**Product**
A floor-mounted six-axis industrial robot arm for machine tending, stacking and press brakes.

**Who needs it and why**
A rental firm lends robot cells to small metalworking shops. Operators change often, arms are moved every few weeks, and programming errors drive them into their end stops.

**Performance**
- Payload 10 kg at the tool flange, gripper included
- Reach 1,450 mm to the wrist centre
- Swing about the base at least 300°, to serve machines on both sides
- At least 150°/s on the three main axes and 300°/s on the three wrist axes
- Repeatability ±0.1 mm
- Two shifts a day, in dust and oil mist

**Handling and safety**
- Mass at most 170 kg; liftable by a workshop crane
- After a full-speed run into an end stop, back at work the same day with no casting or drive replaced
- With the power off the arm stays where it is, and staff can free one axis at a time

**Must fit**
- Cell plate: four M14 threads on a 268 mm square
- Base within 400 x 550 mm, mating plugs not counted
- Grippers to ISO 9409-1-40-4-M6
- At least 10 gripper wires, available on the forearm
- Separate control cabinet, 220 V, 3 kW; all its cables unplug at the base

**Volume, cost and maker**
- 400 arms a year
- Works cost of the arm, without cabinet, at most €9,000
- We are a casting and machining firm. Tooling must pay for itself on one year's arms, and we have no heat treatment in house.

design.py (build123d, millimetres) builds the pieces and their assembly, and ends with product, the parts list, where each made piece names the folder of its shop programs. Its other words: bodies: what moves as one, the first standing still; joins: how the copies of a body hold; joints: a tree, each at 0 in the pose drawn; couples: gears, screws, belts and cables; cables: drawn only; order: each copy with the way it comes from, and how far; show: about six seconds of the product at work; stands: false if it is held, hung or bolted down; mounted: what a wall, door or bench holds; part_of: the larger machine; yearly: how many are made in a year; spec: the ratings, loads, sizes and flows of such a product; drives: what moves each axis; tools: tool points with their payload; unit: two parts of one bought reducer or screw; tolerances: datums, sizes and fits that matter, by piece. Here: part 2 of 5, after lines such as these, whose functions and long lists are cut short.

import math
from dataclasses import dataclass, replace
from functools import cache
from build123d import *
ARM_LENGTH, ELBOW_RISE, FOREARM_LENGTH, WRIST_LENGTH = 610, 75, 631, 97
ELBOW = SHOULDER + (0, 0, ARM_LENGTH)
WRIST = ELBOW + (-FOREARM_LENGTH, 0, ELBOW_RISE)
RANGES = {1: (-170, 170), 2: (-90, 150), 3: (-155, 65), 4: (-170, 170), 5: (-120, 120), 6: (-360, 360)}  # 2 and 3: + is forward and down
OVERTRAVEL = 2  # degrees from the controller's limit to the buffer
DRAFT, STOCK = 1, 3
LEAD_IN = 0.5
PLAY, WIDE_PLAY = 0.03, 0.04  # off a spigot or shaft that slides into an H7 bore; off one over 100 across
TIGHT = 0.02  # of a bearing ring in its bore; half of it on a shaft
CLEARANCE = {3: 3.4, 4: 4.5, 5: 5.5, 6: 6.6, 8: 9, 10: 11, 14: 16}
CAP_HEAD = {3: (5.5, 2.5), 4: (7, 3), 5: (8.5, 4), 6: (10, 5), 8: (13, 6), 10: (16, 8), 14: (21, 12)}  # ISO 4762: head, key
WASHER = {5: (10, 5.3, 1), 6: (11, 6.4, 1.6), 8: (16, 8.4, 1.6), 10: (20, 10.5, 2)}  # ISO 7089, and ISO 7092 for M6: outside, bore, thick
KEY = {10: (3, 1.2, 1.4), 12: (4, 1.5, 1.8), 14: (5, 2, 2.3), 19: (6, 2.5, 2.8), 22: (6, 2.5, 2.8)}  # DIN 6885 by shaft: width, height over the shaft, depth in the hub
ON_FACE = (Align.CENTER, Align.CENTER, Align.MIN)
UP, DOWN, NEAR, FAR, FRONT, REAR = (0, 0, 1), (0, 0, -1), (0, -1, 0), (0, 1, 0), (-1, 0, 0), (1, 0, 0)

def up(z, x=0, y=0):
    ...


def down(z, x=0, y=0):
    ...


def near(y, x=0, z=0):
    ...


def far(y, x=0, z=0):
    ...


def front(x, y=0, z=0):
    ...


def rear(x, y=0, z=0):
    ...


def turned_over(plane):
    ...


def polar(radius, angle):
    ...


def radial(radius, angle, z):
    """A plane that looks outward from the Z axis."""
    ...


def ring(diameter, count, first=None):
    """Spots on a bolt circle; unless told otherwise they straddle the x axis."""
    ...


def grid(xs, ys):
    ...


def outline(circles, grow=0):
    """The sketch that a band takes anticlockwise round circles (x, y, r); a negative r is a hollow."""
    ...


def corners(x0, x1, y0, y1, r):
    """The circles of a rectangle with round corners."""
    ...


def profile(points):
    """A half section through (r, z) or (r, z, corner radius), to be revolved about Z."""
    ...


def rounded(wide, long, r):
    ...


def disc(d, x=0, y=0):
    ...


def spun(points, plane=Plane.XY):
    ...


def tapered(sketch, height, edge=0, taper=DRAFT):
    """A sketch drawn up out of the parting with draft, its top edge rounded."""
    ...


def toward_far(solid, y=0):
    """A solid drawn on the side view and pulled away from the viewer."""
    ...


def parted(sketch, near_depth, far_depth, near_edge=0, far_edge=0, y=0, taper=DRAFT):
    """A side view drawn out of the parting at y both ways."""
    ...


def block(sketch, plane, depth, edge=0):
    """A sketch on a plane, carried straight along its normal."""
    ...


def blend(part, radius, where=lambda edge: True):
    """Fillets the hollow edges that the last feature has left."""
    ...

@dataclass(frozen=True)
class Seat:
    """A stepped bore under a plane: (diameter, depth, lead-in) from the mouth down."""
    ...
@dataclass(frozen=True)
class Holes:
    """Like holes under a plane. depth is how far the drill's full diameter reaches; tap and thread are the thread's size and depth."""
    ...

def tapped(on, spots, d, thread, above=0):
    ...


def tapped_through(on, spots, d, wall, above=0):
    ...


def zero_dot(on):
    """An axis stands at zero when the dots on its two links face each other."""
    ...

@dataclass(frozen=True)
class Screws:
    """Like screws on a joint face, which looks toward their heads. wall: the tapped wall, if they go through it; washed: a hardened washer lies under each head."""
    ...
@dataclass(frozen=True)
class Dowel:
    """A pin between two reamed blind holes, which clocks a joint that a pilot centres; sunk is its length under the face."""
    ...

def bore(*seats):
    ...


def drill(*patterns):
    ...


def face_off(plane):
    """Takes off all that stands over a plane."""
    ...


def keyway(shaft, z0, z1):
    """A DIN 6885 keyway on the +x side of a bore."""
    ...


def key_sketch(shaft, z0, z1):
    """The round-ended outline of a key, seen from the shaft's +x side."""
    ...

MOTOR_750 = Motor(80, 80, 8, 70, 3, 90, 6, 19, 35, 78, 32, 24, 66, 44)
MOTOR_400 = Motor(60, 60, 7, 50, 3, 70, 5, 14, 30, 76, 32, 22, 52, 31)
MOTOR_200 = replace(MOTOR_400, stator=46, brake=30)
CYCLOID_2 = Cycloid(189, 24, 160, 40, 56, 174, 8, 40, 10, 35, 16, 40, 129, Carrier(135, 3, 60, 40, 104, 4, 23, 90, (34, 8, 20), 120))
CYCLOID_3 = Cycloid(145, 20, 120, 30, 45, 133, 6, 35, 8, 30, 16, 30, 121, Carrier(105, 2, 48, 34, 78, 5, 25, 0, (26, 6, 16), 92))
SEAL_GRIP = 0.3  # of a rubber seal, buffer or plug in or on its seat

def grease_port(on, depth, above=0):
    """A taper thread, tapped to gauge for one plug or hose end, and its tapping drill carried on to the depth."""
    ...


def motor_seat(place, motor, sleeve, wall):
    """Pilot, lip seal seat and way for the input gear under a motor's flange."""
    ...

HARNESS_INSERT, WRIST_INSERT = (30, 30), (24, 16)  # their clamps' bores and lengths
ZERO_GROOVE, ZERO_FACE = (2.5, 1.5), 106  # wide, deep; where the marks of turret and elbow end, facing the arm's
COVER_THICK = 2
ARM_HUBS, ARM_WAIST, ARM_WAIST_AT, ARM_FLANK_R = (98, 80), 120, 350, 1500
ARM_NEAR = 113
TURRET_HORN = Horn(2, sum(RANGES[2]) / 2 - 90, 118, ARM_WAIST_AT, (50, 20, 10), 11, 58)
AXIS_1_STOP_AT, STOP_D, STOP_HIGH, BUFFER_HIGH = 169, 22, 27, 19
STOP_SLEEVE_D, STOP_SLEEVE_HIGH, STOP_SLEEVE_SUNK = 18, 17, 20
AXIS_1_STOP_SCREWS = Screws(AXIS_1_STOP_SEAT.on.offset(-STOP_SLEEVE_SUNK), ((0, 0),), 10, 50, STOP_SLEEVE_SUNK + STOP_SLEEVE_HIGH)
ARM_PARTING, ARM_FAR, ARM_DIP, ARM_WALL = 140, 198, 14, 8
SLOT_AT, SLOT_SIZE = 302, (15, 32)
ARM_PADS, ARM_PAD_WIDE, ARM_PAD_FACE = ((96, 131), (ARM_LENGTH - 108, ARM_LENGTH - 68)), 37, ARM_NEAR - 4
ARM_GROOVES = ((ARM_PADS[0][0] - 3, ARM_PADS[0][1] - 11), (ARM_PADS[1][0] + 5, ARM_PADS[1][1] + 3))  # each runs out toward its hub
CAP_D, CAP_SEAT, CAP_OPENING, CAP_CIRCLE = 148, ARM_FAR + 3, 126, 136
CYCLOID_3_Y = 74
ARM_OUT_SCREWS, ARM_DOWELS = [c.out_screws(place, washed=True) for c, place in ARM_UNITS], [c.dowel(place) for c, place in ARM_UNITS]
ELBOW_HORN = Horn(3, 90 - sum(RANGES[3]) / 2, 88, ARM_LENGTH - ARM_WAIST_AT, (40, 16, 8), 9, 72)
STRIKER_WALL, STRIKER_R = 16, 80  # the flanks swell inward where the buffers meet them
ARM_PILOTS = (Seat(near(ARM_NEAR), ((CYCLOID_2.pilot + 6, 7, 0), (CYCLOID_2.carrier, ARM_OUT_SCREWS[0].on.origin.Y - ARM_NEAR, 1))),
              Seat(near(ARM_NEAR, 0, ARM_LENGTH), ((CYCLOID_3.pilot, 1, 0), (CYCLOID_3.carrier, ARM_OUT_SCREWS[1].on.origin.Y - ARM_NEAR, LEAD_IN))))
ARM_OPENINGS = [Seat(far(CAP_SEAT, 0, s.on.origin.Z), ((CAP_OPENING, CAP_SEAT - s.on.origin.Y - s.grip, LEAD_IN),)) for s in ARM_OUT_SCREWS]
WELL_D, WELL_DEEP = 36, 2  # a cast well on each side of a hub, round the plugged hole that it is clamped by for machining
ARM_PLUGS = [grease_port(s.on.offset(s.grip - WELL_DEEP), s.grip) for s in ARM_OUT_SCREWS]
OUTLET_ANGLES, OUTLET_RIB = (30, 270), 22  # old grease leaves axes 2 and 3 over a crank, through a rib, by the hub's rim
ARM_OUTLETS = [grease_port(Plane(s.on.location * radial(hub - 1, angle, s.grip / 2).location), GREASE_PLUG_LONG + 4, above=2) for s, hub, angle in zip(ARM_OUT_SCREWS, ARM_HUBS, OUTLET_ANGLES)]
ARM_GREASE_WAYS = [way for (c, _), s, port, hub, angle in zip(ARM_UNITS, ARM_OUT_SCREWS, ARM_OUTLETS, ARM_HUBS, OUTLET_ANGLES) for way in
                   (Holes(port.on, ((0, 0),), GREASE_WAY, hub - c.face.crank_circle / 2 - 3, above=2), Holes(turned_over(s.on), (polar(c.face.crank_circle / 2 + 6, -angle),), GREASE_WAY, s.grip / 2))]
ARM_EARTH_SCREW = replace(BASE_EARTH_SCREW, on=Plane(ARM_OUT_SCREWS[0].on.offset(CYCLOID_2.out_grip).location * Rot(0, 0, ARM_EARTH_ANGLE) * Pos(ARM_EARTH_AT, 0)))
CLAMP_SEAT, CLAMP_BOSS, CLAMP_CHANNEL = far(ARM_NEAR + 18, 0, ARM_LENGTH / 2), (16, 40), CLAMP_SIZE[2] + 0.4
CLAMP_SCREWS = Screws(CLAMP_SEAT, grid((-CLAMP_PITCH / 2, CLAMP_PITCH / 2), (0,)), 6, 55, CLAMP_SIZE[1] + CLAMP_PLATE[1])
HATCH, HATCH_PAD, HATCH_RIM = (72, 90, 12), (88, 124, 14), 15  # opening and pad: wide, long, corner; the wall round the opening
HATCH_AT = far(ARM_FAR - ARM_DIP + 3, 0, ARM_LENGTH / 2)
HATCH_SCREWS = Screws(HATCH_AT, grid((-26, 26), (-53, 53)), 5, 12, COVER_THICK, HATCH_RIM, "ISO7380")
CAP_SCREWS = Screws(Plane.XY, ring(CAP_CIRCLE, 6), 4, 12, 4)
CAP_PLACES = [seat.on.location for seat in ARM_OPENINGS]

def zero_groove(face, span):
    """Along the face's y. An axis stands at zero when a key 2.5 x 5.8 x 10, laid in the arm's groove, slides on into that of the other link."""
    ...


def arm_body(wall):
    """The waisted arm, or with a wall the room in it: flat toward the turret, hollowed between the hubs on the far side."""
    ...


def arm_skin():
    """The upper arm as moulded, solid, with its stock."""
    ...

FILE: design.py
@cache
def arm_room():
    """The core, with prints in both hub openings, the hatch and the slot."""
    wide, long = SLOT_SIZE
    with BuildPart() as room:
        add(arm_body(ARM_WALL))
        for horn, z in ((TURRET_HORN, TURRET_HORN.along), (ELBOW_HORN, ARM_LENGTH - ELBOW_HORN.along)):
            for side in (-1, 1):
                extrude(far(ARM_NEAR, side * (horn.across - STRIKER_WALL + STRIKER_R), z + math.copysign(10, ARM_WAIST_AT - z)) * disc(2 * STRIKER_R), ARM_FAR - ARM_NEAR, mode=Mode.SUBTRACT)
        for port in ARM_OUTLETS:
            extrude(port.on * outline(corners(-40, CYCLOID_2.out_grip / 2 + 2, -OUTLET_RIB / 2, OUTLET_RIB / 2, 4)), -28, mode=Mode.SUBTRACT)
        for seat, screws in zip(ARM_PILOTS, ARM_OUT_SCREWS):
            z, floor, r = screws.on.origin.Z, screws.on.origin.Y + screws.grip, seat.steps[-1][0] / 2
            hub = [(0, ARM_NEAR), (r + 28, ARM_NEAR), (r + 28, ARM_NEAR + 16), (r + 11, ARM_NEAR + 16), (r + 9, floor + STOCK, 4), (0, floor + STOCK)]
            add(spun(hub if z == 0 else [(0, ARM_NEAR), (r + 14, ARM_NEAR), (r + 14, floor + STOCK, 2), (0, floor + STOCK)], far(0, 0, z)), mode=Mode.SUBTRACT)
            add(spun([(0, CAP_SEAT - 14), (CAP_D / 2 + 1, CAP_SEAT - 14, 3), (CAP_D / 2 + 1, CAP_SEAT), (0, CAP_SEAT)], far(0, 0, z)), mode=Mode.SUBTRACT)
            print_r = CAP_OPENING / 2 - STOCK
            add(spun([(0, floor - WELL_DEEP), (WELL_D / 2, floor - WELL_DEEP), (WELL_D / 2 + 1, floor + STOCK), (print_r, floor + STOCK), (print_r, CAP_SEAT + STOCK),
                      (print_r - 2, CAP_SEAT + 25), (0, CAP_SEAT + 25)], far(0, 0, z)))
        add(block(rounded(*HATCH_PAD), HATCH_AT.offset(-HATCH_RIM), HATCH_RIM, 3), mode=Mode.SUBTRACT)
        add([block(rounded(*HATCH), HATCH_AT.offset(-HATCH_RIM - 1), HATCH_RIM + 1 + STOCK), HATCH_AT.offset(STOCK) * tapered(rounded(*HATCH), 20, taper=4)])
        for spot in CLAMP_SCREWS.spots:
            add(block(Pos(*spot) * rounded(*CLAMP_BOSS, 4), CLAMP_SEAT.offset(STOCK), ARM_NEAR - CLAMP_SEAT.origin.Y - STOCK), mode=Mode.SUBTRACT)
        slot = outline([(0, SLOT_AT - (long - wide) / 2, wide / 2), (0, SLOT_AT + (long - wide) / 2, wide / 2)], 0.3)
        add(near(ARM_NEAR + ARM_WALL + 1) * tapered(slot, ARM_WALL + 16, taper=2))
    return room.part


def make_upper_arm():
    with BuildPart() as arm:
        add(arm_skin())
        add(arm_room(), mode=Mode.SUBTRACT)
        face_off(near(ARM_PAD_FACE))
        face_off(far(CAP_SEAT))
        bore(*ARM_PILOTS, *ARM_OPENINGS)
        extrude(HATCH_AT * rounded(*HATCH_PAD[:2], 0), 2 * STOCK, mode=Mode.SUBTRACT)
        extrude(CLAMP_SEAT * rounded(HATCH[0], CLAMP_CHANNEL, 0), 2 * STOCK, mode=Mode.SUBTRACT)
        for span in ARM_GROOVES:
            zero_groove(near(ARM_PAD_FACE), span)
        drill(*(s.clear() for s in ARM_OUT_SCREWS), *ARM_PLUGS, *(CAP_SCREWS.moved(place).tapped() for place in CAP_PLACES))
        drill(*(dowel.over() for dowel in ARM_DOWELS), *ARM_OUTLETS, *ARM_GREASE_WAYS, ARM_EARTH_SCREW.tapped(), CLAMP_SCREWS.tapped(), HATCH_SCREWS.tapped())
    return arm.part


def make_hatch_cover():
    with BuildPart() as cover:
        with BuildSketch():
            RectangleRounded(*(size - 1 for size in HATCH_PAD))
            with Locations(*HATCH_SCREWS.spots):
                Circle(CLEARANCE[HATCH_SCREWS.d] / 2, mode=Mode.SUBTRACT)
        extrude(amount=COVER_THICK)
    return cover.part


# ================================================================ elbow: origin on axis 3
ELBOW_LOBES = [(0, 0, 80), (-56, 20, 135), (-116, 92, 63), (-118, 54, 61), (-150, -124, -114)]
ELBOW_RIM, ELBOW_FAR, ELBOW_WALL = 120, 90, 7
NECK_D, ROLL_SEAM = 160, 215
TOP_PAD, TOP_PAD_HALF, TOP_PAD_AT = (-145, -26), 45, 163
ELBOW_MARK, ELBOW_MARK_WIDE = 94, 27
ELBOW_GROOVE = (ELBOW_MARK - 14, ELBOW_MARK + 3)  # from axis 3; it runs out at the tab's end
ELBOW_BOSS_D, ELBOW_HUB_D, ELBOW_HUB_WALL = 157, 152, 20
BULKHEAD, BULKHEAD_THICK = 180, 14
NECK_CORED = 38  # the neck's bore runs on so far behind the bulkhead, which keeps the wall even where it meets the lobes
LEDGE, LEDGE_THICK, LEDGE_END, LEDGE_GAP = 88, 16, -84, 66  # carries the axis 4 motor
ROLL_STOP_AT, ROLL_LUG = 64.5, (8, 62.5)  # a pin in the neck meets a lug under the reducer 1 degree past the range: wide, inner radius
MOTOR_3_AT = Plane((0, 10, 0), (0, 0, 1), (0, 1, 0))
CYCLOID_3_AT = far(CYCLOID_3_Y)
ROLL_UNIT_AT = front(-BULKHEAD, 0, ELBOW_RISE)
ROLL_FLANGE, ROLL_THICK, ROLL_PILOT, ROLL_OUTPUT_D, ROLL_OUTPUT = 110, 24, 80, 85, 42  # size 25 hollow strain wave unit
ELBOW_COVER_DEEP, COVER_WALL = 14, 4
FOAM_THICK, FOAM_SQUEEZED = 1.5, 1  # the gasket under each cast cover

ELBOW_PILOT_3 = Seat(far(ZERO_FACE), ((CYCLOID_3.flange + 1, ZERO_FACE - CYCLOID_3_Y, 0), (CYCLOID_3.pilot, ZERO_FACE - CYCLOID_3_Y + CYCLOID_3.back + 2, 1)))
ELBOW_PILOT_4 = Seat(ROLL_UNIT_AT.offset(STOCK), ((ROLL_FLANGE + 4, STOCK, 0), (ROLL_PILOT, STOCK + BULKHEAD_THICK + 1, LEAD_IN)))
MOTOR_3_SPOT = Seat(turned_over(MOTOR_3_AT).offset(STOCK), ((120, STOCK, 0),))
MOTOR_3_SEAT = motor_seat(MOTOR_3_AT, MOTOR_750, CYCLOID_3.sleeve, ELBOW_HUB_WALL)
AXIS_3_CASE_SCREWS = CYCLOID_3.case_screws(CYCLOID_3_AT)
MOTOR_3_SCREWS = MOTOR_750.screws(MOTOR_3_AT, 18)
AXIS_4_CASE_SCREWS = Screws(ROLL_UNIT_AT, ring(102, 12), 4, 35, ROLL_THICK, BULKHEAD_THICK)
BRACKET_FOOT = 8
BRACKET_SCREWS = Screws(near(-LEDGE, 0, ELBOW_RISE), grid((-109, -92), (-44, 44)), 5, 20, BRACKET_FOOT, LEDGE_THICK)
LEDGE_POCKET = corners(-142, LEDGE_END + 10, ELBOW_RISE - 58, ELBOW_RISE + 58, 10)
ELBOW_COVER_SCREWS = Screws(near(-ELBOW_RIM), ((-150, 132), (-2, 133), (69, 12), (-39, -59), (-148, 13)), 4, 16, 8 + FOAM_SQUEEZED)
ELBOW_PLUG = grease_port(rear(ELBOW_LOBES[0][2] - 0.5, 39), 15, above=2)
ELBOW_DOT = zero_dot(far(NECK_D / 2, 7 - ROLL_SEAM, ELBOW_RISE))
TOP_PAD_HOLES = tapped(up(TOP_PAD_AT), grid((-115, -56), (-30, 30)), 6, 9)  # for the user's valves
ELBOW_MARK_HOLE = Holes(near(0, 0, -ELBOW_MARK + 6.5), ((0, 0),), 5, 8)


@cache
def elbow_skin():
    """The elbow housing as moulded, solid, with its stock."""
    with BuildPart() as elbow:
        add(parted(outline(ELBOW_LOBES, 1), ELBOW_RIM + STOCK, ELBOW_FAR, 0, 12))
        extrude(front(-125, 0, ELBOW_RISE) * disc(NECK_D), ROLL_SEAM - 1 + STOCK - 125)
        blend(elbow, 8)
        add(parted(outline(corners(*TOP_PAD, 125, TOP_PAD_AT + STOCK, 3)), TOP_PAD_HALF, TOP_PAD_HALF, 3, 3))
        add(toward_far(tapered(disc(ELBOW_BOSS_D), ZERO_FACE + STOCK - 70), 70))
        add(toward_far(tapered(outline(corners(-ELBOW_MARK_WIDE / 2, ELBOW_MARK_WIDE / 2, -ELBOW_MARK, -72, 3)), ZERO_FACE + STOCK)))
        add(ELBOW_HORN.skin())
    return elbow.part


@cache
def elbow_room():
    """The cores: the motor room with its ledges and bosses, the horn, the neck and the reducer room, with their prints."""
    face, way = MOTOR_3_AT.origin.Y, CYCLOID_3.sleeve / 2
    with BuildPart() as room:
        add(parted(outline(ELBOW_LOBES, 1 - ELBOW_WALL), ELBOW_RIM + 25, ELBOW_FAR - ELBOW_WALL - 2, 0, 6))
        add(spun([(0, face - STOCK), (ELBOW_HUB_D / 2 + 2, face - STOCK, 3), (ELBOW_HUB_D / 2 + 2, ELBOW_FAR), (0, ELBOW_FAR)], far(0)), mode=Mode.SUBTRACT)
        extrude(front(-BULKHEAD + BULKHEAD_THICK, 0, ELBOW_RISE) * disc(NECK_D - 4), 30, mode=Mode.SUBTRACT)
        for z0, z1 in ((-40, ELBOW_RISE - LEDGE_GAP / 2), (ELBOW_RISE + LEDGE_GAP / 2, 170)):
            add(block(outline(corners(-200, LEDGE_END, z0, z1, 6)), near(-LEDGE + LEDGE_THICK), LEDGE_THICK + STOCK), mode=Mode.SUBTRACT)
        for x, z in ELBOW_COVER_SCREWS.spots:
            add(spun([(0, -24), (7, -20), (7, STOCK), (0, STOCK)], near(-ELBOW_RIM, x, z)), mode=Mode.SUBTRACT)
        add(block(outline(corners(TOP_PAD[0] + 20, TOP_PAD[1] - 20, TOP_PAD_AT - 17, TOP_PAD_AT, 3)), near(40), 80), mode=Mode.SUBTRACT)
        neck, pilot = NECK_D / 2 - ELBOW_WALL - 1, ROLL_PILOT / 2 - STOCK
        add(spun([(0, -20), (pilot, -20), (pilot, STOCK), (neck, STOCK, 4), (neck, 60), (0, 60)], ROLL_UNIT_AT))
        add(spun([(0, -BULKHEAD_THICK), (neck - 1, -BULKHEAD_THICK, 4), (neck - 1, -BULKHEAD_THICK - NECK_CORED), (0, -BULKHEAD_THICK - NECK_CORED)], ROLL_UNIT_AT))
        extrude(ROLL_UNIT_AT * outline(corners(-ROLL_LUG[0] / 2, ROLL_LUG[0] / 2, -NECK_D / 2, -ROLL_LUG[1], 1)), ROLL_SEAM - BULKHEAD - 2, mode=Mode.SUBTRACT)
        add(ELBOW_HORN.room())
        wall, pilot, bore_r = face + ELBOW_HUB_WALL, CYCLOID_3.pilot / 2 - STOCK, CYCLOID_3.flange / 2 - STOCK
        floor = CYCLOID_3_Y - CYCLOID_3.back - 1
        add(spun([(0, face - 10), (way, face - 10), (way, wall), (bore_r - 3, wall, 5), (bore_r - 3, floor - 5, 5), (pilot - 2, floor - 5), (pilot, CYCLOID_3_Y + STOCK),
                  (bore_r, CYCLOID_3_Y + STOCK), (bore_r, ZERO_FACE + STOCK), (bore_r - 2, ZERO_FACE + 25), (0, ZERO_FACE + 25)], far(0)))
    return room.part


def make_elbow_housing():
    with BuildPart() as elbow:
        add(elbow_skin())
        add(elbow_room(), mode=Mode.SUBTRACT)
        for plane in (near(-ELBOW_RIM), front(1 - ROLL_SEAM), up(TOP_PAD_AT)):
            face_off(plane)
        extrude(far(ZERO_FACE) * disc(2 * ELBOW_MARK + 4), 2 * STOCK, mode=Mode.SUBTRACT)
        zero_groove(far(ZERO_FACE), ELBOW_GROOVE)
        extrude(near(-LEDGE) * outline(LEDGE_POCKET), 2 * STOCK, mode=Mode.SUBTRACT)
        bore(ELBOW_PILOT_3, ELBOW_PILOT_4, MOTOR_3_SPOT)
        bore(MOTOR_3_SEAT)
        drill(*(s.tapped() for s in (AXIS_3_CASE_SCREWS, MOTOR_3_SCREWS, AXIS_4_CASE_SCREWS, BRACKET_SCREWS, ELBOW_COVER_SCREWS)))
        drill(*ELBOW_HORN.holes(), ELBOW_PLUG, TOP_PAD_HOLES, ELBOW_MARK_HOLE, ELBOW_DOT)
    return elbow.part


@dataclass(frozen=True)
class Cover:
    """A dished cover with a boss for each screw; its rim is z = 0, and it is cast with stock below."""
    plan: list
    grow: float
    deep: float
    edge: float
    fastening: Screws

    @property
    def screws(self):
        return replace(self.fastening, on=Plane.XY, grip=self.fastening.grip - FOAM_SQUEEZED)

    def skin(self):
        return up(-STOCK) * tapered(outline(self.plan, self.grow), self.deep + STOCK, self.edge, 2)

    def room(self):
        roof, r = self.deep - COVER_WALL, self.screws.d + 2.5
        hollow = up(-STOCK) * tapered(outline(self.plan, self.grow - COVER_WALL - 1), roof + STOCK, 3, 3)
        return hollow.cut(*(spun([(0, -STOCK - 1), (r, -STOCK - 1), (r + 1, roof - 3), (r + 4.5, roof + 1), (0, roof + 1)], up(0, x, y)) for x, y in self.screws.spots))

    def make(self):
        with BuildPart() as cover:
            add(self.skin())
            add(self.room(), mode=Mode.SUBTRACT)
            face_off(down(0))
            drill(self.screws.sunk(self.deep - self.screws.grip), self.screws.clear())
        return cover.part

    def gasket(self):
        """A band under the rim, with an eye round each screw."""
        with BuildPart() as gasket:
            with BuildSketch():
                add(outline(self.plan, self.grow))
                add(outline(self.plan, self.grow - COVER_WALL - 1.5).cut(*(disc(2 * self.screws.d + 5, *spot) for spot in self.screws.spots)), mode=Mode.SUBTRACT)
                with Locations(*self.screws.spots):
                    Circle(CLEARANCE[self.screws.d] / 2, mode=Mode.SUBTRACT)
            extrude(amount=FOAM_THICK)
        return gasket.part


ELBOW_COVER = Cover(ELBOW_LOBES, -1, ELBOW_COVER_DEEP, 5, ELBOW_COVER_SCREWS)


def make_elbow_cover():
    return ELBOW_COVER.make()


def make_elbow_gasket():
    return ELBOW_COVER.gasket()


# ================================================================ neck: z runs forward from the roll seam
NECK_LONG, NECK_COLLAR, NECK_SMALL_D, NECK_WALL = 104, 14, 118, 7
NECK_FLANK = ((NECK_D / 2, NECK_COLLAR), (64.5, 54), (NECK_SMALL_D / 2, NECK_LONG))  # three points of its hollow sweep
NECK_PILOT = BULKHEAD + ROLL_OUTPUT - ROLL_SEAM
NECK_WEB, NECK_BORE, NECK_FLANGE, NECK_SPIGOT = 12, 64, 22, (100, 4)
SLEEVE_D, SLEEVE_BORE, SLEEVE_HEAD = 26, 22, (36, 4)
NECK_AT = front(-ROLL_SEAM, 0, ELBOW_RISE)
AXIS_4_OUT_SCREWS = Screws(up(NECK_PILOT), ring(53, 12), 5, 20, NECK_WEB, washed=True)
AXIS_4_DOWEL = Dowel(AXIS_4_OUT_SCREWS.on, (36, 0), 4, 12, 6)
FORK_WALL_END = 14
FORK_SCREWS = Screws(up(NECK_LONG + NECK_SPIGOT[1]), grid((-21, 21), (-37, 37)), 6, 30, FORK_WALL_END, washed=True)
FORK_DOWEL = Dowel(FORK_SCREWS.on, (0, 41), 6, 16, 8)
ROLL_STOP_PIN, ROLL_STOP_BUSH = Dowel(Plane.XY, (0, ROLL_STOP_AT), 8, 20, 10), (12, 8 - SEAL_GRIP, 9)
ROLL_STOP_HOLE = replace(ROLL_STOP_PIN.over(), d=ROLL_STOP_PIN.d - TIGHT)
NECK_DOT = zero_dot(radial(NECK_D / 2, 180, NECK_COLLAR / 2))


@cache
def neck_skin():
    """The neck as moulded, solid, with stock on its collar and both ends."""
    collar, top, spigot = NECK_D / 2 + 2, NECK_LONG + NECK_SPIGOT[1] + STOCK, NECK_SMALL_D / 2
    with BuildPart() as neck:
        with BuildSketch(Plane.XZ):
            with BuildLine():
                ThreePointArc(*NECK_FLANK)
                Polyline(NECK_FLANK[-1], (spigot - 0.5, top), (0, top), (0, -STOCK), (collar + 0.5, -STOCK), (collar, NECK_COLLAR - 3), NECK_FLANK[0])
            make_face()
        revolve()
    return neck.part


@cache
def neck_room():
    """The core, with a print at each end."""
    web, roof, top = NECK_PILOT + NECK_WEB + STOCK, NECK_LONG + NECK_SPIGOT[1] - NECK_FLANGE, NECK_LONG + 30
    way, bore_r, lip = SLEEVE_D / 2 - 2, NECK_BORE / 2 - STOCK, ROLL_OUTPUT_D / 2 + 8
    with BuildPart() as room:
        revolve(profile([(0, -22), (way - 1, -22), (way, web), (lip - 10, web), (lip, NECK_COLLAR + 1, 4), (NECK_D / 2 - NECK_WALL - 1, NECK_COLLAR + 1, 4),
                         (NECK_FLANK[1][0] - NECK_WALL, NECK_FLANK[1][1], 60), (NECK_SMALL_D / 2 - NECK_WALL, roof, 5), (bore_r, roof), (bore_r - 1, top), (0, top)]))
    return room.part


def neck_rear_bore():
    """(r, z) from the rear face inward: the pilot for the reducer's output, the seat of the sleeve's head and its bore."""
    r, head = ROLL_OUTPUT_D / 2, NECK_PILOT + SLEEVE_HEAD[1]
    return [(r + LEAD_IN, 0), (r, LEAD_IN), (r, NECK_PILOT), (SLEEVE_HEAD[0] / 2, NECK_PILOT), (SLEEVE_HEAD[0] / 2, head), (SLEEVE_D / 2, head), (SLEEVE_D / 2, NECK_PILOT + NECK_WEB + STOCK + 1)]


def neck_spigot():
    """(r, z) from the front face, on which the fork seats, back to the relieved shoulder."""
    r, top, shoulder = (NECK_SPIGOT[0] - PLAY) / 2, NECK_LONG + NECK_SPIGOT[1], NECK_LONG - 0.3
    return [(r - LEAD_IN, top), (r, top - LEAD_IN), (r, shoulder), (NECK_SMALL_D / 2 + 2, shoulder)]


def make_neck():
    top, bore_rear, spigot = NECK_LONG + NECK_SPIGOT[1], neck_rear_bore(), neck_spigot()
    with BuildPart() as neck:
        add(neck_skin())
        add(neck_room(), mode=Mode.SUBTRACT)
        face_off(down(0))
        face_off(up(top))
        revolve(profile([(NECK_D / 2 - LEAD_IN, 0), (NECK_D, 0), (NECK_D, NECK_COLLAR + 1), (NECK_D / 2, NECK_COLLAR + 1), (NECK_D / 2, LEAD_IN)]), mode=Mode.SUBTRACT)
        revolve(profile([(0, 0), *bore_rear, (0, bore_rear[-1][1])]), mode=Mode.SUBTRACT)
        revolve(profile([*spigot, (spigot[-1][0], top)]), mode=Mode.SUBTRACT)
        bore(Seat(up(top), ((NECK_BORE, top - NECK_PILOT - NECK_WEB, LEAD_IN),)))
        drill(AXIS_4_OUT_SCREWS.clear(), FORK_SCREWS.tapped(), AXIS_4_DOWEL.over(), FORK_DOWEL.under(), ROLL_STOP_HOLE, NECK_DOT)
    return neck.part


# ================================================================ fork: origin at the wrist centre, +x toward the elbow
FORK_R, FORK_STRAIGHT = 52, 244
FORK_END = FOREARM_LENGTH - ROLL_SEAM - NECK_LONG
FORK_CONE = (250, 49)  # where the cone from the neck has run out: x, radius
FORK_RIM, FORK_COVER_DEEP, FORK_WALL = 66, 16, 6.5
PRONG_GAP, PRONG_THICK, PRONG_BOSS_D, PRONG_BOSS, FORK_ROOT = 41, 7, 82, 27.5, 78
SHELF_IN, SHELF_FACE, WINDOW_FROM, WINDOW_HALF = 31, 39, 94, 32  # the wrist motors' shelves
FORK_PLAN = [(0, 0, FORK_R), (FORK_STRAIGHT, 0, FORK_R)]
SOCKET_AT, SOCKET_THREAD = 165, 20
BELT_PITCH, PULLEY_TEETH, ROLL_TEETH, BELT_LONG = 5, 24, 36, {4: 260, 5: 550, 6: 380}  # HTD 5M, 9 wide
DRIVEN_TEETH = {4: ROLL_TEETH, 5: PULLEY_TEETH, 6: PULLEY_TEETH}


def belt_centres(long, teeth):
    """From a motor's pulley to one of so many teeth."""
    free, step = long - BELT_PITCH * (teeth + PULLEY_TEETH) / 2, BELT_PITCH * (teeth - PULLEY_TEETH) / math.pi
    return (free + math.sqrt(free**2 - 2 * step**2)) / 4


BELT_CENTRES = {axis: belt_centres(long, DRIVEN_TEETH[axis]) for axis, long in BELT_LONG.items()}
MOTOR_5_AT = Plane((BELT_CENTRES[5], -SHELF_FACE, 0), (0, 0, -1), (0, -1, 0))
MOTOR_6_AT = Plane((BELT_CENTRES[6], SHELF_FACE, 0), (0, 0, -1), (0, 1, 0))
MOTOR_PLATE_THICK, WASHER_5 = 5, WASHER[5]
PITCH_UNIT_AT = far(-35)
PITCH_CASE_D, PITCH_THICK, PITCH_PILOT, PITCH_OUTPUT_D, PITCH_OUTPUT = 70, 19, 56, 48, 11  # size 20 flat strain wave unit
WRIST_BEARING, WRIST_BEARING_AT, BEARING_FLOAT = (55, 72, 9), PRONG_BOSS + 2, 0.4  # 6811; it slides in the fork, for only the reducer locates the wrist along its axis
WRIST_D = 78
# The wrist's barrel meets a buffer squarely, past each end of its range. That takes 13 J, the payload at full speed and the drive's peak torque,
# within 7.5 degrees; the root's edges are bevelled, so that the tool flange is clear for 8.5
BUMPER, BUMPER_LEVER, BUMPER_WALL, ROOT_BEVEL = (25, 15, 6), 48, 8, 7  # diameter, height, stud
BUMPER_ANGLE = RANGES[5][1] + OVERTRAVEL
BUMPER_AT = Vector(-BUMPER_LEVER, WRIST_D / 2 + BUMPER[1]).rotate(Axis.Z, -BUMPER_ANGLE)  # the upper seat, on the side view

FORK_COVER_SCREWS = Screws(near(-FORK_RIM), ((-44.5, 0), (FORK_STRAIGHT + 44.5, 0), *grid((FORK_STRAIGHT / 2 - 88, FORK_STRAIGHT / 2 + 88), (-44.5, 44.5))), 3, 20, 12 + FOAM_SQUEEZED)
FAR_COVER_SCREWS = replace(FORK_COVER_SCREWS, on=far(FORK_RIM))
PLATE_SLOTS = grid((-37, 37), (-27, 27))
MOTOR_PLATE_SCREWS = [Screws(place, PLATE_SLOTS, 5, 16, MOTOR_PLATE_THICK + WASHER_5[2], SHELF_FACE - SHELF_IN) for place in (MOTOR_5_AT, MOTOR_6_AT)]
SHELF_POCKETS = [corners(-44, 44, 12, 40, 6.5), corners(-44, 44, -40, -12, 6.5)]
AXIS_5_CASE_SCREWS = Screws(turned_over(PITCH_UNIT_AT), ring(63, 12), 3, 25, PITCH_THICK, -PITCH_UNIT_AT.origin.Y - PRONG_BOSS)
PRONG_NEAR_SEAT = Seat(near(-PRONG_GAP - PRONG_THICK), ((PITCH_CASE_D + 1, PRONG_GAP + PRONG_THICK + PITCH_UNIT_AT.origin.Y, 0),))
PRONG_NEAR_PILOT = Seat(far(-PRONG_BOSS), ((PITCH_PILOT, 9, 0),))
PRONG_FAR_SEAT = Seat(far(PRONG_GAP + PRONG_THICK), ((WRIST_BEARING[1] + 2, 7, 0), (WRIST_BEARING[1], PRONG_GAP + PRONG_THICK - WRIST_BEARING_AT + BEARING_FLOAT, LEAD_IN),
                                                    (WRIST_BEARING[1] - 5, PRONG_GAP + PRONG_THICK - PRONG_BOSS + 1, 0)))
FORK_PILOT = Seat(rear(FORK_END), ((NECK_SPIGOT[0], NECK_SPIGOT[1], LEAD_IN), (NECK_BORE, NECK_SPIGOT[1] + FORK_WALL_END + STOCK + 1, 0)))
FORK_JOINT_SCREWS, FORK_JOINT_DOWEL = (part.moved(Pos(ELBOW - WRIST) * NECK_AT.location) for part in (FORK_SCREWS, FORK_DOWEL))
FORK_HEAD_FACE, FORK_HEAD_D = FORK_END - NECK_SPIGOT[1] - FORK_WALL_END, 97
DRIVER_HOLES = Holes(front(FORK_ROOT), FORK_SCREWS.spots, 12, FORK_WALL + 4)  # the fork screws ride in through these, and a long key passes the finished wrist to them
BUMPER_HOLES = [tapped_through(Plane(near(0).location * Rot(90 - side * 90, 0, 0) * Pos(BUMPER_AT) * radial(0, 270 - BUMPER_ANGLE, 0).location), ((0, 0),), BUMPER[2], BUMPER_WALL) for side in (-1, 1)]
PLUG_BRACKET_THICK = 2
PLUG_BRACKET_SCREWS = Screws(front(FORK_HEAD_FACE), grid((-38,), (-11, 11)), 5, 12, PLUG_BRACKET_THICK, FORK_WALL_END)
PRONG_DOT = zero_dot(front(-FORK_R + 0.8, PRONG_GAP + 4))
SOCKET_SPOT = Seat(up(FORK_R, SOCKET_AT), ((30, 1, 0),))
SOCKET_HOLE = tapped_through(SOCKET_SPOT.on.offset(-1), ((0, 0),), SOCKET_THREAD, FORK_WALL)


def root_ridge(inset):
    """The side view of the ridge on the fork's root, whose flanks bear the buffers."""
    lean, back = math.radians(BUMPER_ANGLE - 90), FORK_ROOT + inset + 1
    apex = BUMPER_AT.X - BUMPER_AT.Y * math.tan(lean) + inset / math.cos(lean)
    half = (back - apex) / math.tan(lean)
    return outline([(apex, 0, 0), (back, -half, 0), (back, half, 0)])

@cache
def fork_skin():
    """The fork as moulded, solid, with its stock."""
    x0, r0 = FORK_CONE
    with BuildPart() as fork:
        add(parted(outline(FORK_PLAN), FORK_RIM + STOCK, FORK_RIM + STOCK))
        add(spun([(0, x0), (r0, x0), (NECK_SMALL_D / 2, FORK_END), (NECK_SMALL_D / 2, FORK_END + STOCK), (0, FORK_END + STOCK)], rear(0)))
        blend(fork, 8)
        add(spun([(0, -2), (14.5, -2), (14, 1), (0, STOCK - 1)], SOCKET_SPOT.on))
    return fork.part


@cache
def fork_room():
    """The cores: the gap between the prongs, the motor room and both belt trays, with their prints."""
    inside, back = FORK_R - FORK_WALL, FORK_ROOT + FORK_WALL
    motor_plan = outline([(back + 8, -inside + 8, 8), (FORK_STRAIGHT, 0, inside), (back + 8, inside - 8, 8)])
    window = (outline(corners(WINDOW_FROM, FORK_END, -WINDOW_HALF, WINDOW_HALF, 6)) & motor_plan).face()
    with BuildPart() as room:
        add(block(outline(corners(-80, FORK_ROOT, -PRONG_GAP, PRONG_GAP, 10)), up(-FORK_R - 15), 2 * FORK_R + 30))
        for plane in (near(0), far(0)):
            r = PRONG_BOSS_D / 2
            add(spun([(0, PRONG_BOSS), (r, PRONG_BOSS, 2), (r, PRONG_GAP + 1), (0, PRONG_GAP + 1)], plane), mode=Mode.SUBTRACT)
        extrude(near(0) * root_ridge(0), PRONG_GAP, both=True, mode=Mode.SUBTRACT)
        for side in (-1, 1):
            with BuildSketch(near(0, FORK_ROOT - ROOT_BEVEL, side * (FORK_R + 2))):
                Rectangle(*[(2 * ROOT_BEVEL + 2) * math.sqrt(2)] * 2, rotation=45)
            extrude(amount=SHELF_IN, both=True)
        add([block(motor_plan, near(SHELF_IN), 2 * SHELF_IN, 3), block(root_ridge(BUMPER_WALL), near(SHELF_IN - 3), 2 * SHELF_IN - 6)])
        for plane, way in ((near(0), PITCH_PILOT), (far(0), WRIST_BEARING[1] - 5)):
            tray = block(outline(FORK_PLAN, -FORK_WALL), plane.offset(PRONG_GAP + PRONG_THICK), FORK_RIM + 20 - PRONG_GAP - PRONG_THICK)
            tray += [block(motor_plan, plane.offset(SHELF_FACE + STOCK), 10), block(window, plane, FORK_RIM)]
            add(tray.cut(*(block(disc(11, x, z), plane, FORK_RIM + STOCK) for x, z in FORK_COVER_SCREWS.spots)))
            extrude(plane * disc(way - 2 * STOCK), FORK_RIM)
        head, face = FORK_HEAD_D / 2, FORK_HEAD_FACE - STOCK
        for spot in DRIVER_HOLES.spots:
            extrude(front(face) * disc(DRIVER_HOLES.d - 0.4, *spot), face - FORK_STRAIGHT)
        add(spun([(0, 255), (head - 4, 255), (head, 272), (head + 1, face, 2), (NECK_BORE / 2 - STOCK, face), (NECK_BORE / 2 - STOCK, FORK_END + 30), (0, FORK_END + 30)], rear(0))
            - [block(disc(11, FORK_STRAIGHT + 44.5, 0), plane.offset(FORK_HEAD_D / 2 + 1.5), FORK_RIM) for plane in (near(0), far(0))])
    return room.part


def make_fork():
    with BuildPart() as fork:
        add(fork_skin())
        add(fork_room(), mode=Mode.SUBTRACT)
        for plane in (near(-FORK_RIM), far(FORK_RIM), rear(FORK_END)):
            face_off(plane)
        for place in (MOTOR_5_AT, MOTOR_6_AT):
            for pocket in SHELF_POCKETS:
                extrude(place * outline(pocket), 2 * STOCK, mode=Mode.SUBTRACT)
        extrude(front(FORK_HEAD_FACE) * disc(FORK_HEAD_D), 2 * STOCK, mode=Mode.SUBTRACT)
        bore(PRONG_NEAR_SEAT, PRONG_FAR_SEAT, FORK_PILOT, SOCKET_SPOT)
        bore(PRONG_NEAR_PILOT)
        drill(*(s.tapped() for s in (FORK_COVER_SCREWS, FAR_COVER_SCREWS, AXIS_5_CASE_SCREWS, *MOTOR_PLATE_SCREWS, PLUG_BRACKET_SCREWS)))
        drill(FORK_JOINT_SCREWS.clear(), FORK_JOINT_DOWEL.over(), DRIVER_HOLES, *BUMPER_HOLES, SOCKET_HOLE, PRONG_DOT)
    return fork.part


FOREARM_COVER = Cover(FORK_PLAN, -1.2, FORK_COVER_DEEP, 4, FORK_COVER_SCREWS)


def make_forearm_cover():
    return FOREARM_COVER.make()


def make_forearm_gasket():
    return FOREARM_COVER.gasket()


# ================================================================ the wrist's plugs and their bracket, on the fork's end wall
@dataclass(frozen=True)
class Plug:
    """Where it is snapped into the bracket, its shell's width, the side of its key, and its cable."""
    at: tuple
    wide: int
    key: int
    cable: float


# Power, encoder and tool plugs have three different shells, and like shells are keyed on opposite sides: none mates with another
CABLE_PLUGS = {"Axis 5 encoder plug": Plug((16.5, 15), 8, 1, 6), "Tool plug": Plug((5, 15), 10, 1, 6.5), "Axis 6 encoder plug": Plug((-6.5, 15), 8, -1, 6),
                       "Axis 6 motor plug": Plug((-4, -15), 12, -1, 7), "Axis 5 motor plug": Plug((11, -15), 12, 1, 7)}
PLUG_ENDS, PLUG_SHELL, PLUG_WINDOW = (-14, 18), 7, 10.3  # along the cable, from the bracket's face; height of the shell and of its window
PLUG_BRACKET_AT = rear(FORK_HEAD_FACE - PLUG_BRACKET_THICK)
TONGUE_AT, TONGUE_WIDE, TONGUE_END, TONGUE_BEND = -19, 44, 70, 2  # it carries the cables' clamp into the neck
TONGUE_ROOT = TONGUE_AT + TONGUE_BEND
WRIST_CLAMP_HIGH = 30
WRIST_CLAMP_AT = Plane((TONGUE_AT + WRIST_CLAMP_HIGH / 2, 0, TONGUE_END - WRIST_INSERT[1] / 2), (0, 1, 0), (1, 0, 0))  # its joint face
WRIST_CLAMP_SCREWS = Screws(down(0), grid((-17, 17), (0,)), 4, 25, WRIST_CLAMP_HIGH / 2 + PLUG_BRACKET_THICK, standard="ISO7380")
SLEEVE_LANES, WRIST_LANES = (ring(d, len(CABLE_PLUGS), 18) for d in (12, 15))


def plug_plate_sketch():
    half = [(TONGUE_ROOT, -TONGUE_WIDE / 2, 0), (-7, -24, 4), (28, -22, 6), (40, -11, 5)]
    with BuildSketch() as plate:
        add(outline(half + [(x, -y, r) for x, y, r in reversed(half)]))
        for plug in CABLE_PLUGS.values():
            with Locations(plug.at):
                Rectangle(plug.wide + 0.2, PLUG_WINDOW, mode=Mode.SUBTRACT)
        with Locations(*((-x, y) for x, y in PLUG_BRACKET_SCREWS.spots)):
            Circle(CLEARANCE[PLUG_BRACKET_SCREWS.d] / 2, mode=Mode.SUBTRACT)
    return plate.sketch


def tongue_sketch():
    """From the end of the bend, along -x."""
    long, half = TONGUE_END - PLUG_BRACKET_THICK - TONGUE_BEND, TONGUE_WIDE / 2
    with BuildSketch() as tongue:
        add(outline([(0, -half, 0), (0, half, 0), (3 - long, half - 3, 3), (3 - long, 3 - half, 3)]))
        with Locations(*((WRIST_INSERT[1] / 2 - long, y) for y, _ in WRIST_CLAMP_SCREWS.spots)):
            Circle(CLEARANCE[WRIST_CLAMP_SCREWS.d] / 2, mode=Mode.SUBTRACT)
    return tongue.sketch


def make_plug_bracket():
    thick, rise = PLUG_BRACKET_THICK, PLUG_BRACKET_THICK + TONGUE_BEND
    plate, tongue = plug_plate_sketch(), tongue_sketch()
    with BuildPart() as bracket:
        extrude(plate, thick)
        revolve(rear(TONGUE_ROOT, 0, thick / 2) * rounded(TONGUE_WIDE, thick, 0), Axis((TONGUE_ROOT, 0, rise), FAR), 90)
        extrude(Plane((TONGUE_AT - thick, 0, rise), DOWN, REAR) * tongue, thick)
    return bracket.part


# ================================================================ axis 4 belt drive
GROOVE_DEEP, GROOVE_ROOT, GROOVE_TIP, GROOVE_FLARE, PITCH_LINE = 2.2, 1.6, 0.5, 7, 0.57  # HTD 5M: depth, root and tip radius, degrees a flank, tip under the pitch circle
ROLL_INPUT_D, ROLL_HOLLOW, ROLL_INPUT_END, ROLL_PULLEY_WIDE, ROLL_PULLEY_PILOT = 42, 27, -24, 11.5, 3.5
ROLL_PULLEY_WEB = ROLL_PULLEY_WIDE - ROLL_PULLEY_PILOT
ROLL_PULLEY_AT = Plane(ROLL_UNIT_AT.offset(ROLL_INPUT_END - ROLL_PULLEY_WEB).origin, (0, 1, 0), (-1, 0, 0))
ROLL_PULLEY_SCREWS = Screws(down(ROLL_PULLEY_WEB), ring(35, 6), 3, 16, ROLL_PULLEY_WEB)
MOTOR_4_AT = Plane((-126, -BELT_CENTRES[4], ELBOW_RISE), (0, 1, 0), (-1, 0, 0))
SHAFT_SHOULDER = 2  # beyond a motor's pilot
HUB_SEAT = MOTOR_400.pilot_high + SHAFT_SHOULDER
# The motor hangs on a slide, which a jack screw draws outward along the slots of a bracket to tension the belt
SLOT_TRAVEL = 3  # each way, for all three belts
SLIDE_PLAN, SLIDE_THICK = (-58, 31, -30, 30), 10  # from the motor's axis, x toward axis 4
BRACKET_AT = near(-LEDGE, MOTOR_4_AT.origin.X, ELBOW_RISE)
BRACKET_LONG, BRACKET_LEG, BRACKET_HIGH, BRACKET_LIP = 104, 10, 34, 6
BRACKET_ENDS = (-SLIDE_THICK - 3, LEDGE_END - MOTOR_4_AT.origin.X)
SLIDE_PILOT = Seat(up(SLIDE_THICK), ((MOTOR_400.pilot, SLIDE_THICK + 1, 0),))
MOTOR_4_SCREWS = MOTOR_400.screws(Plane.XY, 16, SLIDE_THICK)
SLIDE_SCREWS = Screws(down(0), grid((SLIDE_PLAN[0] + 7,), (-18, 18)), 5, 20, BRACKET_LEG, SLIDE_THICK, washed=True)
JACK_SCREW = Screws(front(SLIDE_PLAN[0], 0, SLIDE_THICK / 2), ((0, 0),), 5, 20, LEDGE + BRACKET_HIGH - BELT_CENTRES[4] + SLIDE_PLAN[0])
JACK_THREAD = tapped(JACK_SCREW.on, JACK_SCREW.spots, JACK_SCREW.d, 12 + SLOT_TRAVEL)
BRACKET_SLOTS = [(y, BELT_CENTRES[4] - x - LEDGE) for x, y in SLIDE_SCREWS.spots]
BRACKET_HOLES = [BRACKET_SCREWS.moved(BRACKET_AT.location.inverse()).clear(), Holes(up(BRACKET_HIGH), ((-SLIDE_THICK / 2, 0),), CLEARANCE[JACK_SCREW.d], BRACKET_LIP + 0.5)]
ROLL_PULLEY_LEAD = 1  # the belt is slid on over it
SLEEVE_LONG = 100


def tip_radius(teeth):
    return BELT_PITCH * teeth / math.pi / 2 - PITCH_LINE


def groove(teeth):
    """The circles of the groove on +x: the rounded tip before it, its root, the tip after it."""
    tip, aside = tip_radius(teeth) - GROOVE_TIP, (GROOVE_ROOT + GROOVE_TIP) / math.cos(math.radians(GROOVE_FLARE))
    x = math.sqrt(tip**2 - aside**2)
    return [(x, -aside, GROOVE_TIP), (tip_radius(teeth) - GROOVE_DEEP + GROOVE_ROOT, 0, -GROOVE_ROOT), (x, aside, GROOVE_TIP)]


def toothed_sketch(teeth):
    return outline([(*tuple(Vector(x, y).rotate(Axis.Z, 360 * k / teeth))[:2], r) for k in range(teeth) for x, y, r in groove(teeth)])


def roll_pulley_bore():
    r = ROLL_INPUT_D / 2
    return [(r + LEAD_IN, ROLL_PULLEY_WIDE), (r, ROLL_PULLEY_WIDE - LEAD_IN), (r, ROLL_PULLEY_WEB), (ROLL_HOLLOW / 2, ROLL_PULLEY_WEB), (ROLL_HOLLOW / 2, 0)]


def roll_pulley_lead():
    return [(tip_radius(ROLL_TEETH) - ROLL_PULLEY_LEAD, 0), (tip_radius(ROLL_TEETH) + 0.5, ROLL_PULLEY_LEAD + 0.5)]


def make_roll_pulley():
    """The motor's pulley has the flanges that guide the belt."""
    with BuildPart() as part:
        extrude(toothed_sketch(ROLL_TEETH), ROLL_PULLEY_WIDE)
        revolve(profile([(0, ROLL_PULLEY_WIDE), *roll_pulley_bore(), (0, 0)]), mode=Mode.SUBTRACT)
        revolve(profile([*roll_pulley_lead(), (roll_pulley_lead()[1][0], 0)]), mode=Mode.SUBTRACT)
        drill(ROLL_PULLEY_SCREWS.clear())
    return part.part


def make_motor_slide():
    """Origin in the middle of the motor's flange."""
    with BuildPart() as slide:
        extrude(outline(corners(*SLIDE_PLAN, 0)), SLIDE_THICK)
        bore(SLIDE_PILOT)
        drill(MOTOR_4_SCREWS.tapped(), SLIDE_SCREWS.tapped(), JACK_THREAD)
    return slide.part


def bracket_slot(y, z):
    return outline([(y, z + side * SLOT_TRAVEL, CLEARANCE[SLIDE_SCREWS.d] / 2) for side in (-1, 1)])


def make_motor_bracket():
    """Its foot lies on the ledges at z = 0, and the slide on its leg at x = 0; the lip takes the jack screw's head."""
    (lip, toe), under = BRACKET_ENDS, BRACKET_HIGH - BRACKET_LIP
    section = [(0, 0), (toe, 0), (toe, BRACKET_FOOT), (BRACKET_LEG, BRACKET_FOOT), (BRACKET_LEG, BRACKET_HIGH), (lip, BRACKET_HIGH), (lip, under), (0, under)]
    with BuildPart() as bracket:
        extrude(profile(section), BRACKET_LONG / 2, both=True)
        for spot in BRACKET_SLOTS:
            extrude(rear(0) * bracket_slot(*spot), BRACKET_LEG, mode=Mode.SUBTRACT)
        drill(*BRACKET_HOLES)
    return bracket.part


def sleeve_section():
    """(r, z) outside and inside, from the head; both mouths are flared for the cables."""
    head, high, r, inner = (SLEEVE_HEAD[0] - 0.2) / 2, SLEEVE_HEAD[1], SLEEVE_D / 2, SLEEVE_BORE / 2
    return ([(head, high), (head, 0), (r, 0), (r, -SLEEVE_LONG)],
            [(inner + 1, high), (inner, high - 1), (inner, 1 - SLEEVE_LONG), (inner + 1, -SLEEVE_LONG)])


def make_cable_sleeve():
    outside, inside = sleeve_section()
    with BuildPart() as sleeve:
        revolve(profile(outside + inside[::-1]))
    return sleeve.part


# ================================================================ wrist: origin at the wrist centre
WRIST_FRONT = 57
WRIST_FLAT, WRIST_FLAT_FROM = 26, 44
TOOL_UNIT_AT = front(-WRIST_FRONT)
TOOL_THICK, TOOL_BODY_D, TOOL_BODY, TOOL_OUTPUT_D, TOOL_OUTPUT, TOOL_PILOT, TOOL_BACK = 12, 60, 26, 50, 28, 48, 10  # size 17 strain wave unit
MITRE_MODULE, MITRE_TEETH, MITRE_FACE, MITRE_BACK, MITRE_HUB, MITRE_BORE, MITRE_BACKLASH = 1.25, 20, 5.5, 23, 20, 10, 0.12
MITRE_KEY, PULLEY_KEY, MITRE_SCREW_AT, PRESSURE_ANGLE = (13, 21), (60, 70), 19.5, 20
MITRE_SHIM = (16, MITRE_BORE, 0.5)  # DIN 988, picked to set the mesh
MITRE_SHOULDER = MITRE_BACK + MITRE_SHIM[2]
HUB_PILOT, HUB_FLANGE, HUB_NOSE, HUB_END = 40, (60, 42), 33, 58.5
SHAFT_D, SHAFT_COLLAR, SHAFT_BEARING, SHAFT_BEARINGS_AT = 12, 15, (12, 24, 6), (26, 49)  # 6901
CIRCLIP, CIRCLIP_AT = (25.2, 19.6, 1.2), SHAFT_BEARINGS_AT[1] + SHAFT_BEARING[2]  # DIN 472 for a 24 bore
PULLEY_SEAT, PULLEY_END, PULLEY_WIDE, PULLEY_FLANGE_D, PULLEY_FLANGE, PULLEY_RIM = 59, 72, 10.5, 42, 2, 1.5
PULLEY_D = 2 * tip_radius(PULLEY_TEETH)
PULLEYS = {"motor": (PULLEY_END - SHELF_FACE - HUB_SEAT, 26, MOTOR_200.shaft), "wrist": (PULLEY_END - PULLEY_SEAT, 22, SHAFT_D)}  # long, hub, bore
BELT_WIDE, BELT_BACK, BELT_TOOTH = 9, 1.7, (1.5, 2.1)  # a tooth's radius and height
WRIST_CROSS_FLOOR = 18.5

AXIS_5_OUT_SCREWS = Screws(PITCH_UNIT_AT.offset(PITCH_OUTPUT), ring(32, 8), 4, 12, -PITCH_UNIT_AT.origin.Y - PITCH_OUTPUT - WRIST_CROSS_FLOOR)
AXIS_5_DOWEL = Dowel(AXIS_5_OUT_SCREWS.on, (16, 0), 3, 6, 3)  # its head passes the prong's boss as the wrist slides in
AXIS_6_CASE_SCREWS = Screws(TOOL_UNIT_AT, ring(70, 8), 4, 20, TOOL_THICK, WRIST_FRONT - WRIST_FLAT_FROM)
HUB_SCREWS = Screws(up(WRIST_FLAT), ring(47, 6), 3, 22, HUB_FLANGE[1] - WRIST_FLAT)
HUB_JACKS = tapped_through(up(HUB_FLANGE[1]), ring(47, 2, 0), 4, HUB_SCREWS.grip)  # two screws in these draw the hub off the housing
# The mitre gears' room is filled and emptied by these; sealed bearings close the hub, and liquid gasket the room's three flanges
WRIST_PLUGS = [grease_port(plane, (WRIST_D - HUB_PILOT) / 2 + 2, above=1) for plane in (up(WRIST_D / 2 - 0.5), down(0.5 - WRIST_D / 2))]
WRIST_DOT = zero_dot(far(WRIST_D / 2, 3.5 - WRIST_FRONT))
WRIST_NEAR_PILOT = Seat(near(-WRIST_FLAT), ((PITCH_OUTPUT_D, WRIST_FLAT + PITCH_UNIT_AT.origin.Y + PITCH_OUTPUT, LEAD_IN),))
WRIST_CROSS_BORE = Seat(far(WRIST_FLAT), ((HUB_PILOT, WRIST_FLAT + WRIST_CROSS_FLOOR, LEAD_IN),))
WRIST_NOSE_BORE = Seat(TOOL_UNIT_AT, ((TOOL_PILOT, TOOL_BACK + 1, LEAD_IN), (44, WRIST_FRONT - MITRE_BACK - 2, 0), (30, WRIST_FRONT - 6, 0)))

FLANGE_D, FLANGE_SPIGOT, FLANGE_RECESS, FLANGE_CIRCLE, FLANGE_RIM = 60, (50, 6), (25, 6), 40, 1.5  # ISO 9409-1-40-4-M6
FLANGE_THICK = WRIST_LENGTH - WRIST_FRONT - TOOL_OUTPUT
FLANGE_SCREWS = Screws(Plane.XY, tuple(polar(FLANGE_CIRCLE / 2, a + b) for a in (90, 180, 270) for b in (-15, 15)), 4, 12, 5.5)
FLANGE_THREADS = tapped_through(up(FLANGE_THICK), ring(FLANGE_CIRCLE, 4), 6, FLANGE_THICK)
FLANGE_PIN_HOLE = Holes(up(FLANGE_THICK), ((FLANGE_CIRCLE / 2, 0),), 6, FLANGE_THICK + 1)
FLANGE_AT = Plane(TOOL_UNIT_AT.offset(TOOL_OUTPUT).origin, (0, 0, 1), (-1, 0, 0))
FLANGE_DOWEL = Dowel(Plane.XY, polar(FLANGE_CIRCLE / 2, 22.5), 4, 10, 5)
FLANGE_DOT = zero_dot(radial(FLANGE_D / 2, 235, 2))
TOOL_CASE_DOT = zero_dot(radial(TOOL_BODY_D / 2, -35, TOOL_BODY - 3))


def make_wrist_housing():
    r = WRIST_D / 2
    with BuildPart() as wrist:
        with BuildSketch():
            with BuildLine():
                Polyline((0, r), (LEAD_IN - WRIST_FRONT, r), (-WRIST_FRONT, r - LEAD_IN), (-WRIST_FRONT, 0), (r, 0))
                RadiusArc((r, 0), (0, r), -r)
            make_face()
        revolve(axis=Axis.X)
        for plane in (near(-WRIST_FLAT), far(WRIST_FLAT)):
            extrude(plane * outline(corners(-WRIST_FLAT_FROM, r, -r, r, 0)), r, mode=Mode.SUBTRACT)
        for seat in (WRIST_NOSE_BORE, WRIST_CROSS_BORE, WRIST_NEAR_PILOT):
            bore(seat)
        drill(AXIS_5_OUT_SCREWS.clear(), AXIS_6_CASE_SCREWS.tapped(), HUB_SCREWS.moved(far(0).location).tapped(), AXIS_5_DOWEL.over(), *WRIST_PLUGS, WRIST_DOT)
    return wrist.part


def hub_section():
    """(r, z) outside and inside, from the outer end; z is the distance from the wrist centre."""
    seat, pilot, inner, c = (WRIST_BEARING[0] + TIGHT / 2) / 2, (HUB_PILOT - PLAY) / 2, SHAFT_BEARING[1] / 2, LEAD_IN
    shoulder = WRIST_BEARING_AT + WRIST_BEARING[2]
    return ([(HUB_NOSE / 2 - c, HUB_END), (HUB_NOSE / 2, HUB_END - c), (HUB_NOSE / 2, HUB_FLANGE[1]), (HUB_FLANGE[0] / 2, HUB_FLANGE[1]), (HUB_FLANGE[0] / 2, shoulder),
             (seat, shoulder), (seat, WRIST_FLAT + c), (seat - c, WRIST_FLAT), (pilot, WRIST_FLAT), (pilot, MITRE_BACK + c), (pilot - c, MITRE_BACK)],
            [(inner + c, HUB_END), (inner, HUB_END - c), (inner, SHAFT_BEARINGS_AT[0]), (inner - 1.5, SHAFT_BEARINGS_AT[0]), (inner - 1.5, MITRE_BACK)])


def make_wrist_hub():
    outside, inside = hub_section()
    with BuildPart() as hub:
        revolve(profile(outside + inside[::-1]))
        extrude(up(CIRCLIP_AT) * disc(CIRCLIP[0]), CIRCLIP[2] + 0.1, mode=Mode.SUBTRACT)
        drill(HUB_SCREWS.clear(), HUB_JACKS)
    return hub.part


def shaft_section():
    """(r, z) of the mitre shaft from its pulley end."""
    r, slip, small, end, c = (SHAFT_D + TIGHT / 2) / 2, (SHAFT_D - PLAY) / 2, (MITRE_BORE - PLAY) / 2, PULLEY_END - 1, LEAD_IN
    return [(slip - c, end), (slip, end - c), (slip, CIRCLIP_AT), (r, CIRCLIP_AT - c), (r, SHAFT_BEARINGS_AT[0]), (SHAFT_COLLAR / 2, SHAFT_BEARINGS_AT[0]),
            (SHAFT_COLLAR / 2, MITRE_SHOULDER), (small, MITRE_SHOULDER), (small, MITRE_KEY[0] - 2 + c), (small - c, MITRE_KEY[0] - 2)]


SHAFT_END_HOLE = tapped(up(PULLEY_END - 1), ((0, 0),), 5, 11)
SHAFT_KEYS = ((MITRE_BORE, MITRE_KEY), (SHAFT_D, PULLEY_KEY))


def key_floor(shaft):
    width, high, _ = KEY[shaft]
    return shaft / 2 + high - width


def make_mitre_shaft():
    section = shaft_section()
    with BuildPart() as shaft:
        revolve(profile([(0, section[0][1]), *section, (0, section[-1][1])]))
        for d, span in SHAFT_KEYS:
            extrude(rear(key_floor(d)) * key_sketch(d, *span), d, mode=Mode.SUBTRACT)
        drill(SHAFT_END_HOLE)
    return shaft.part


def make_key(shaft, span):
    with BuildPart() as key:
        extrude(rear(0) * key_sketch(shaft, 0, span[1] - span[0]), KEY[shaft][0])
    return key.part


def make_ring(outside, inside, high):
    """A plain sleeve, washer or bearing ring, standing on z = 0."""
    with BuildPart() as part:
        Cylinder(outside / 2, high, align=ON_FACE)
        Cylinder(inside / 2, high, align=ON_FACE, mode=Mode.SUBTRACT)
    return part.part


SPACER = (SHAFT_COLLAR, SHAFT_D + 0.2, SHAFT_BEARINGS_AT[1] - SHAFT_BEARINGS_AT[0] - SHAFT_BEARING[2])
PULLEY_SPACER = (*SPACER[:2], PULLEY_SEAT - CIRCLIP_AT)


def make_bearing_spacer():
    return make_ring(*SPACER)


def make_pulley_spacer():
    return make_ring(*PULLEY_SPACER)


STOP_SLEEVE_BORE = 10.5


def stop_sleeve_section():
    """(r, z) from its foot, in the turret, to the screw's head."""
    r = (STOP_SLEEVE_D - PLAY) / 2
    return [(r - LEAD_IN, 0), (r, LEAD_IN), (r, AXIS_1_STOP_SCREWS.grip)]


def make_stop_sleeve():
    with BuildPart() as sleeve:
        revolve(profile([(STOP_SLEEVE_BORE / 2, 0), *stop_sleeve_section(), (STOP_SLEEVE_BORE / 2, AXIS_1_STOP_SCREWS.grip)]))
    return sleeve.part


def buffer_bore():
    """(r, z) from its foot: it grips the sleeve, and above it the screw's head."""
    sleeve, head, step = (STOP_SLEEVE_D - SEAL_GRIP) / 2, (CAP_HEAD[10][0] - SEAL_GRIP) / 2, BUFFER_HIGH - STOP_HIGH + STOP_SLEEVE_HIGH
    return [(sleeve, 0), (sleeve, step), (head, step), (head, BUFFER_HIGH)]


def make_stop_buffer():
    with BuildPart() as buffer:
        revolve(profile([*buffer_bore(), (STOP_D / 2, BUFFER_HIGH), (STOP_D / 2, 0)]))
    return buffer.part


def make_pulley_flange():
    return make_ring(PULLEY_FLANGE_D, CLEARANCE[5], PULLEY_FLANGE)


def pulley_section(long, hub):
    """(r, z) from the outer end to the hub's seat."""
    rim = long - PULLEY_WIDE
    return [(PULLEY_D / 2, long), (PULLEY_D / 2, rim), (PULLEY_FLANGE_D / 2, rim), (PULLEY_FLANGE_D / 2, rim - PULLEY_RIM), (hub / 2, rim - PULLEY_RIM), (hub / 2, LEAD_IN), (hub / 2 - LEAD_IN, 0)]


def pulley(long, hub, shaft):
    with BuildPart() as part:
        revolve(profile([(0, long - PULLEY_WIDE), *pulley_section(long, hub)[2:], (0, 0)]))
        extrude(up(long - PULLEY_WIDE) * toothed_sketch(PULLEY_TEETH), PULLEY_WIDE)
        bore(Seat(down(0), ((shaft, long, LEAD_IN),)))
        keyway(shaft, 0, long)
    return part.part


def make_motor_pulley():
    return pulley(*PULLEYS["motor"])


def make_wrist_pulley():
    return pulley(*PULLEYS["wrist"])


def make_belt(axis):
    """Origin on the driven pulley. Its teeth are drawn on the free runs only"""
    centres, large, (tooth, high) = BELT_CENTRES[axis], tip_radius(DRIVEN_TEETH[axis]), BELT_TOOTH
    pulleys, lean = [(0, 0, large), (centres, 0, PULLEY_D / 2)], math.degrees(math.asin((large - PULLEY_D / 2) / centres))
    with BuildPart() as belt:
        with BuildSketch():
            add(outline(pulleys, BELT_BACK))
            add(outline(pulleys), mode=Mode.SUBTRACT)
            with Locations(*(Vector(x, side * (large - high + tooth)).rotate(Axis.Z, -side * lean) for x in range(15, int(centres) - 10, BELT_PITCH) for side in (-1, 1))):
                Circle(tooth)
        extrude(amount=BELT_WIDE)
    return belt.part
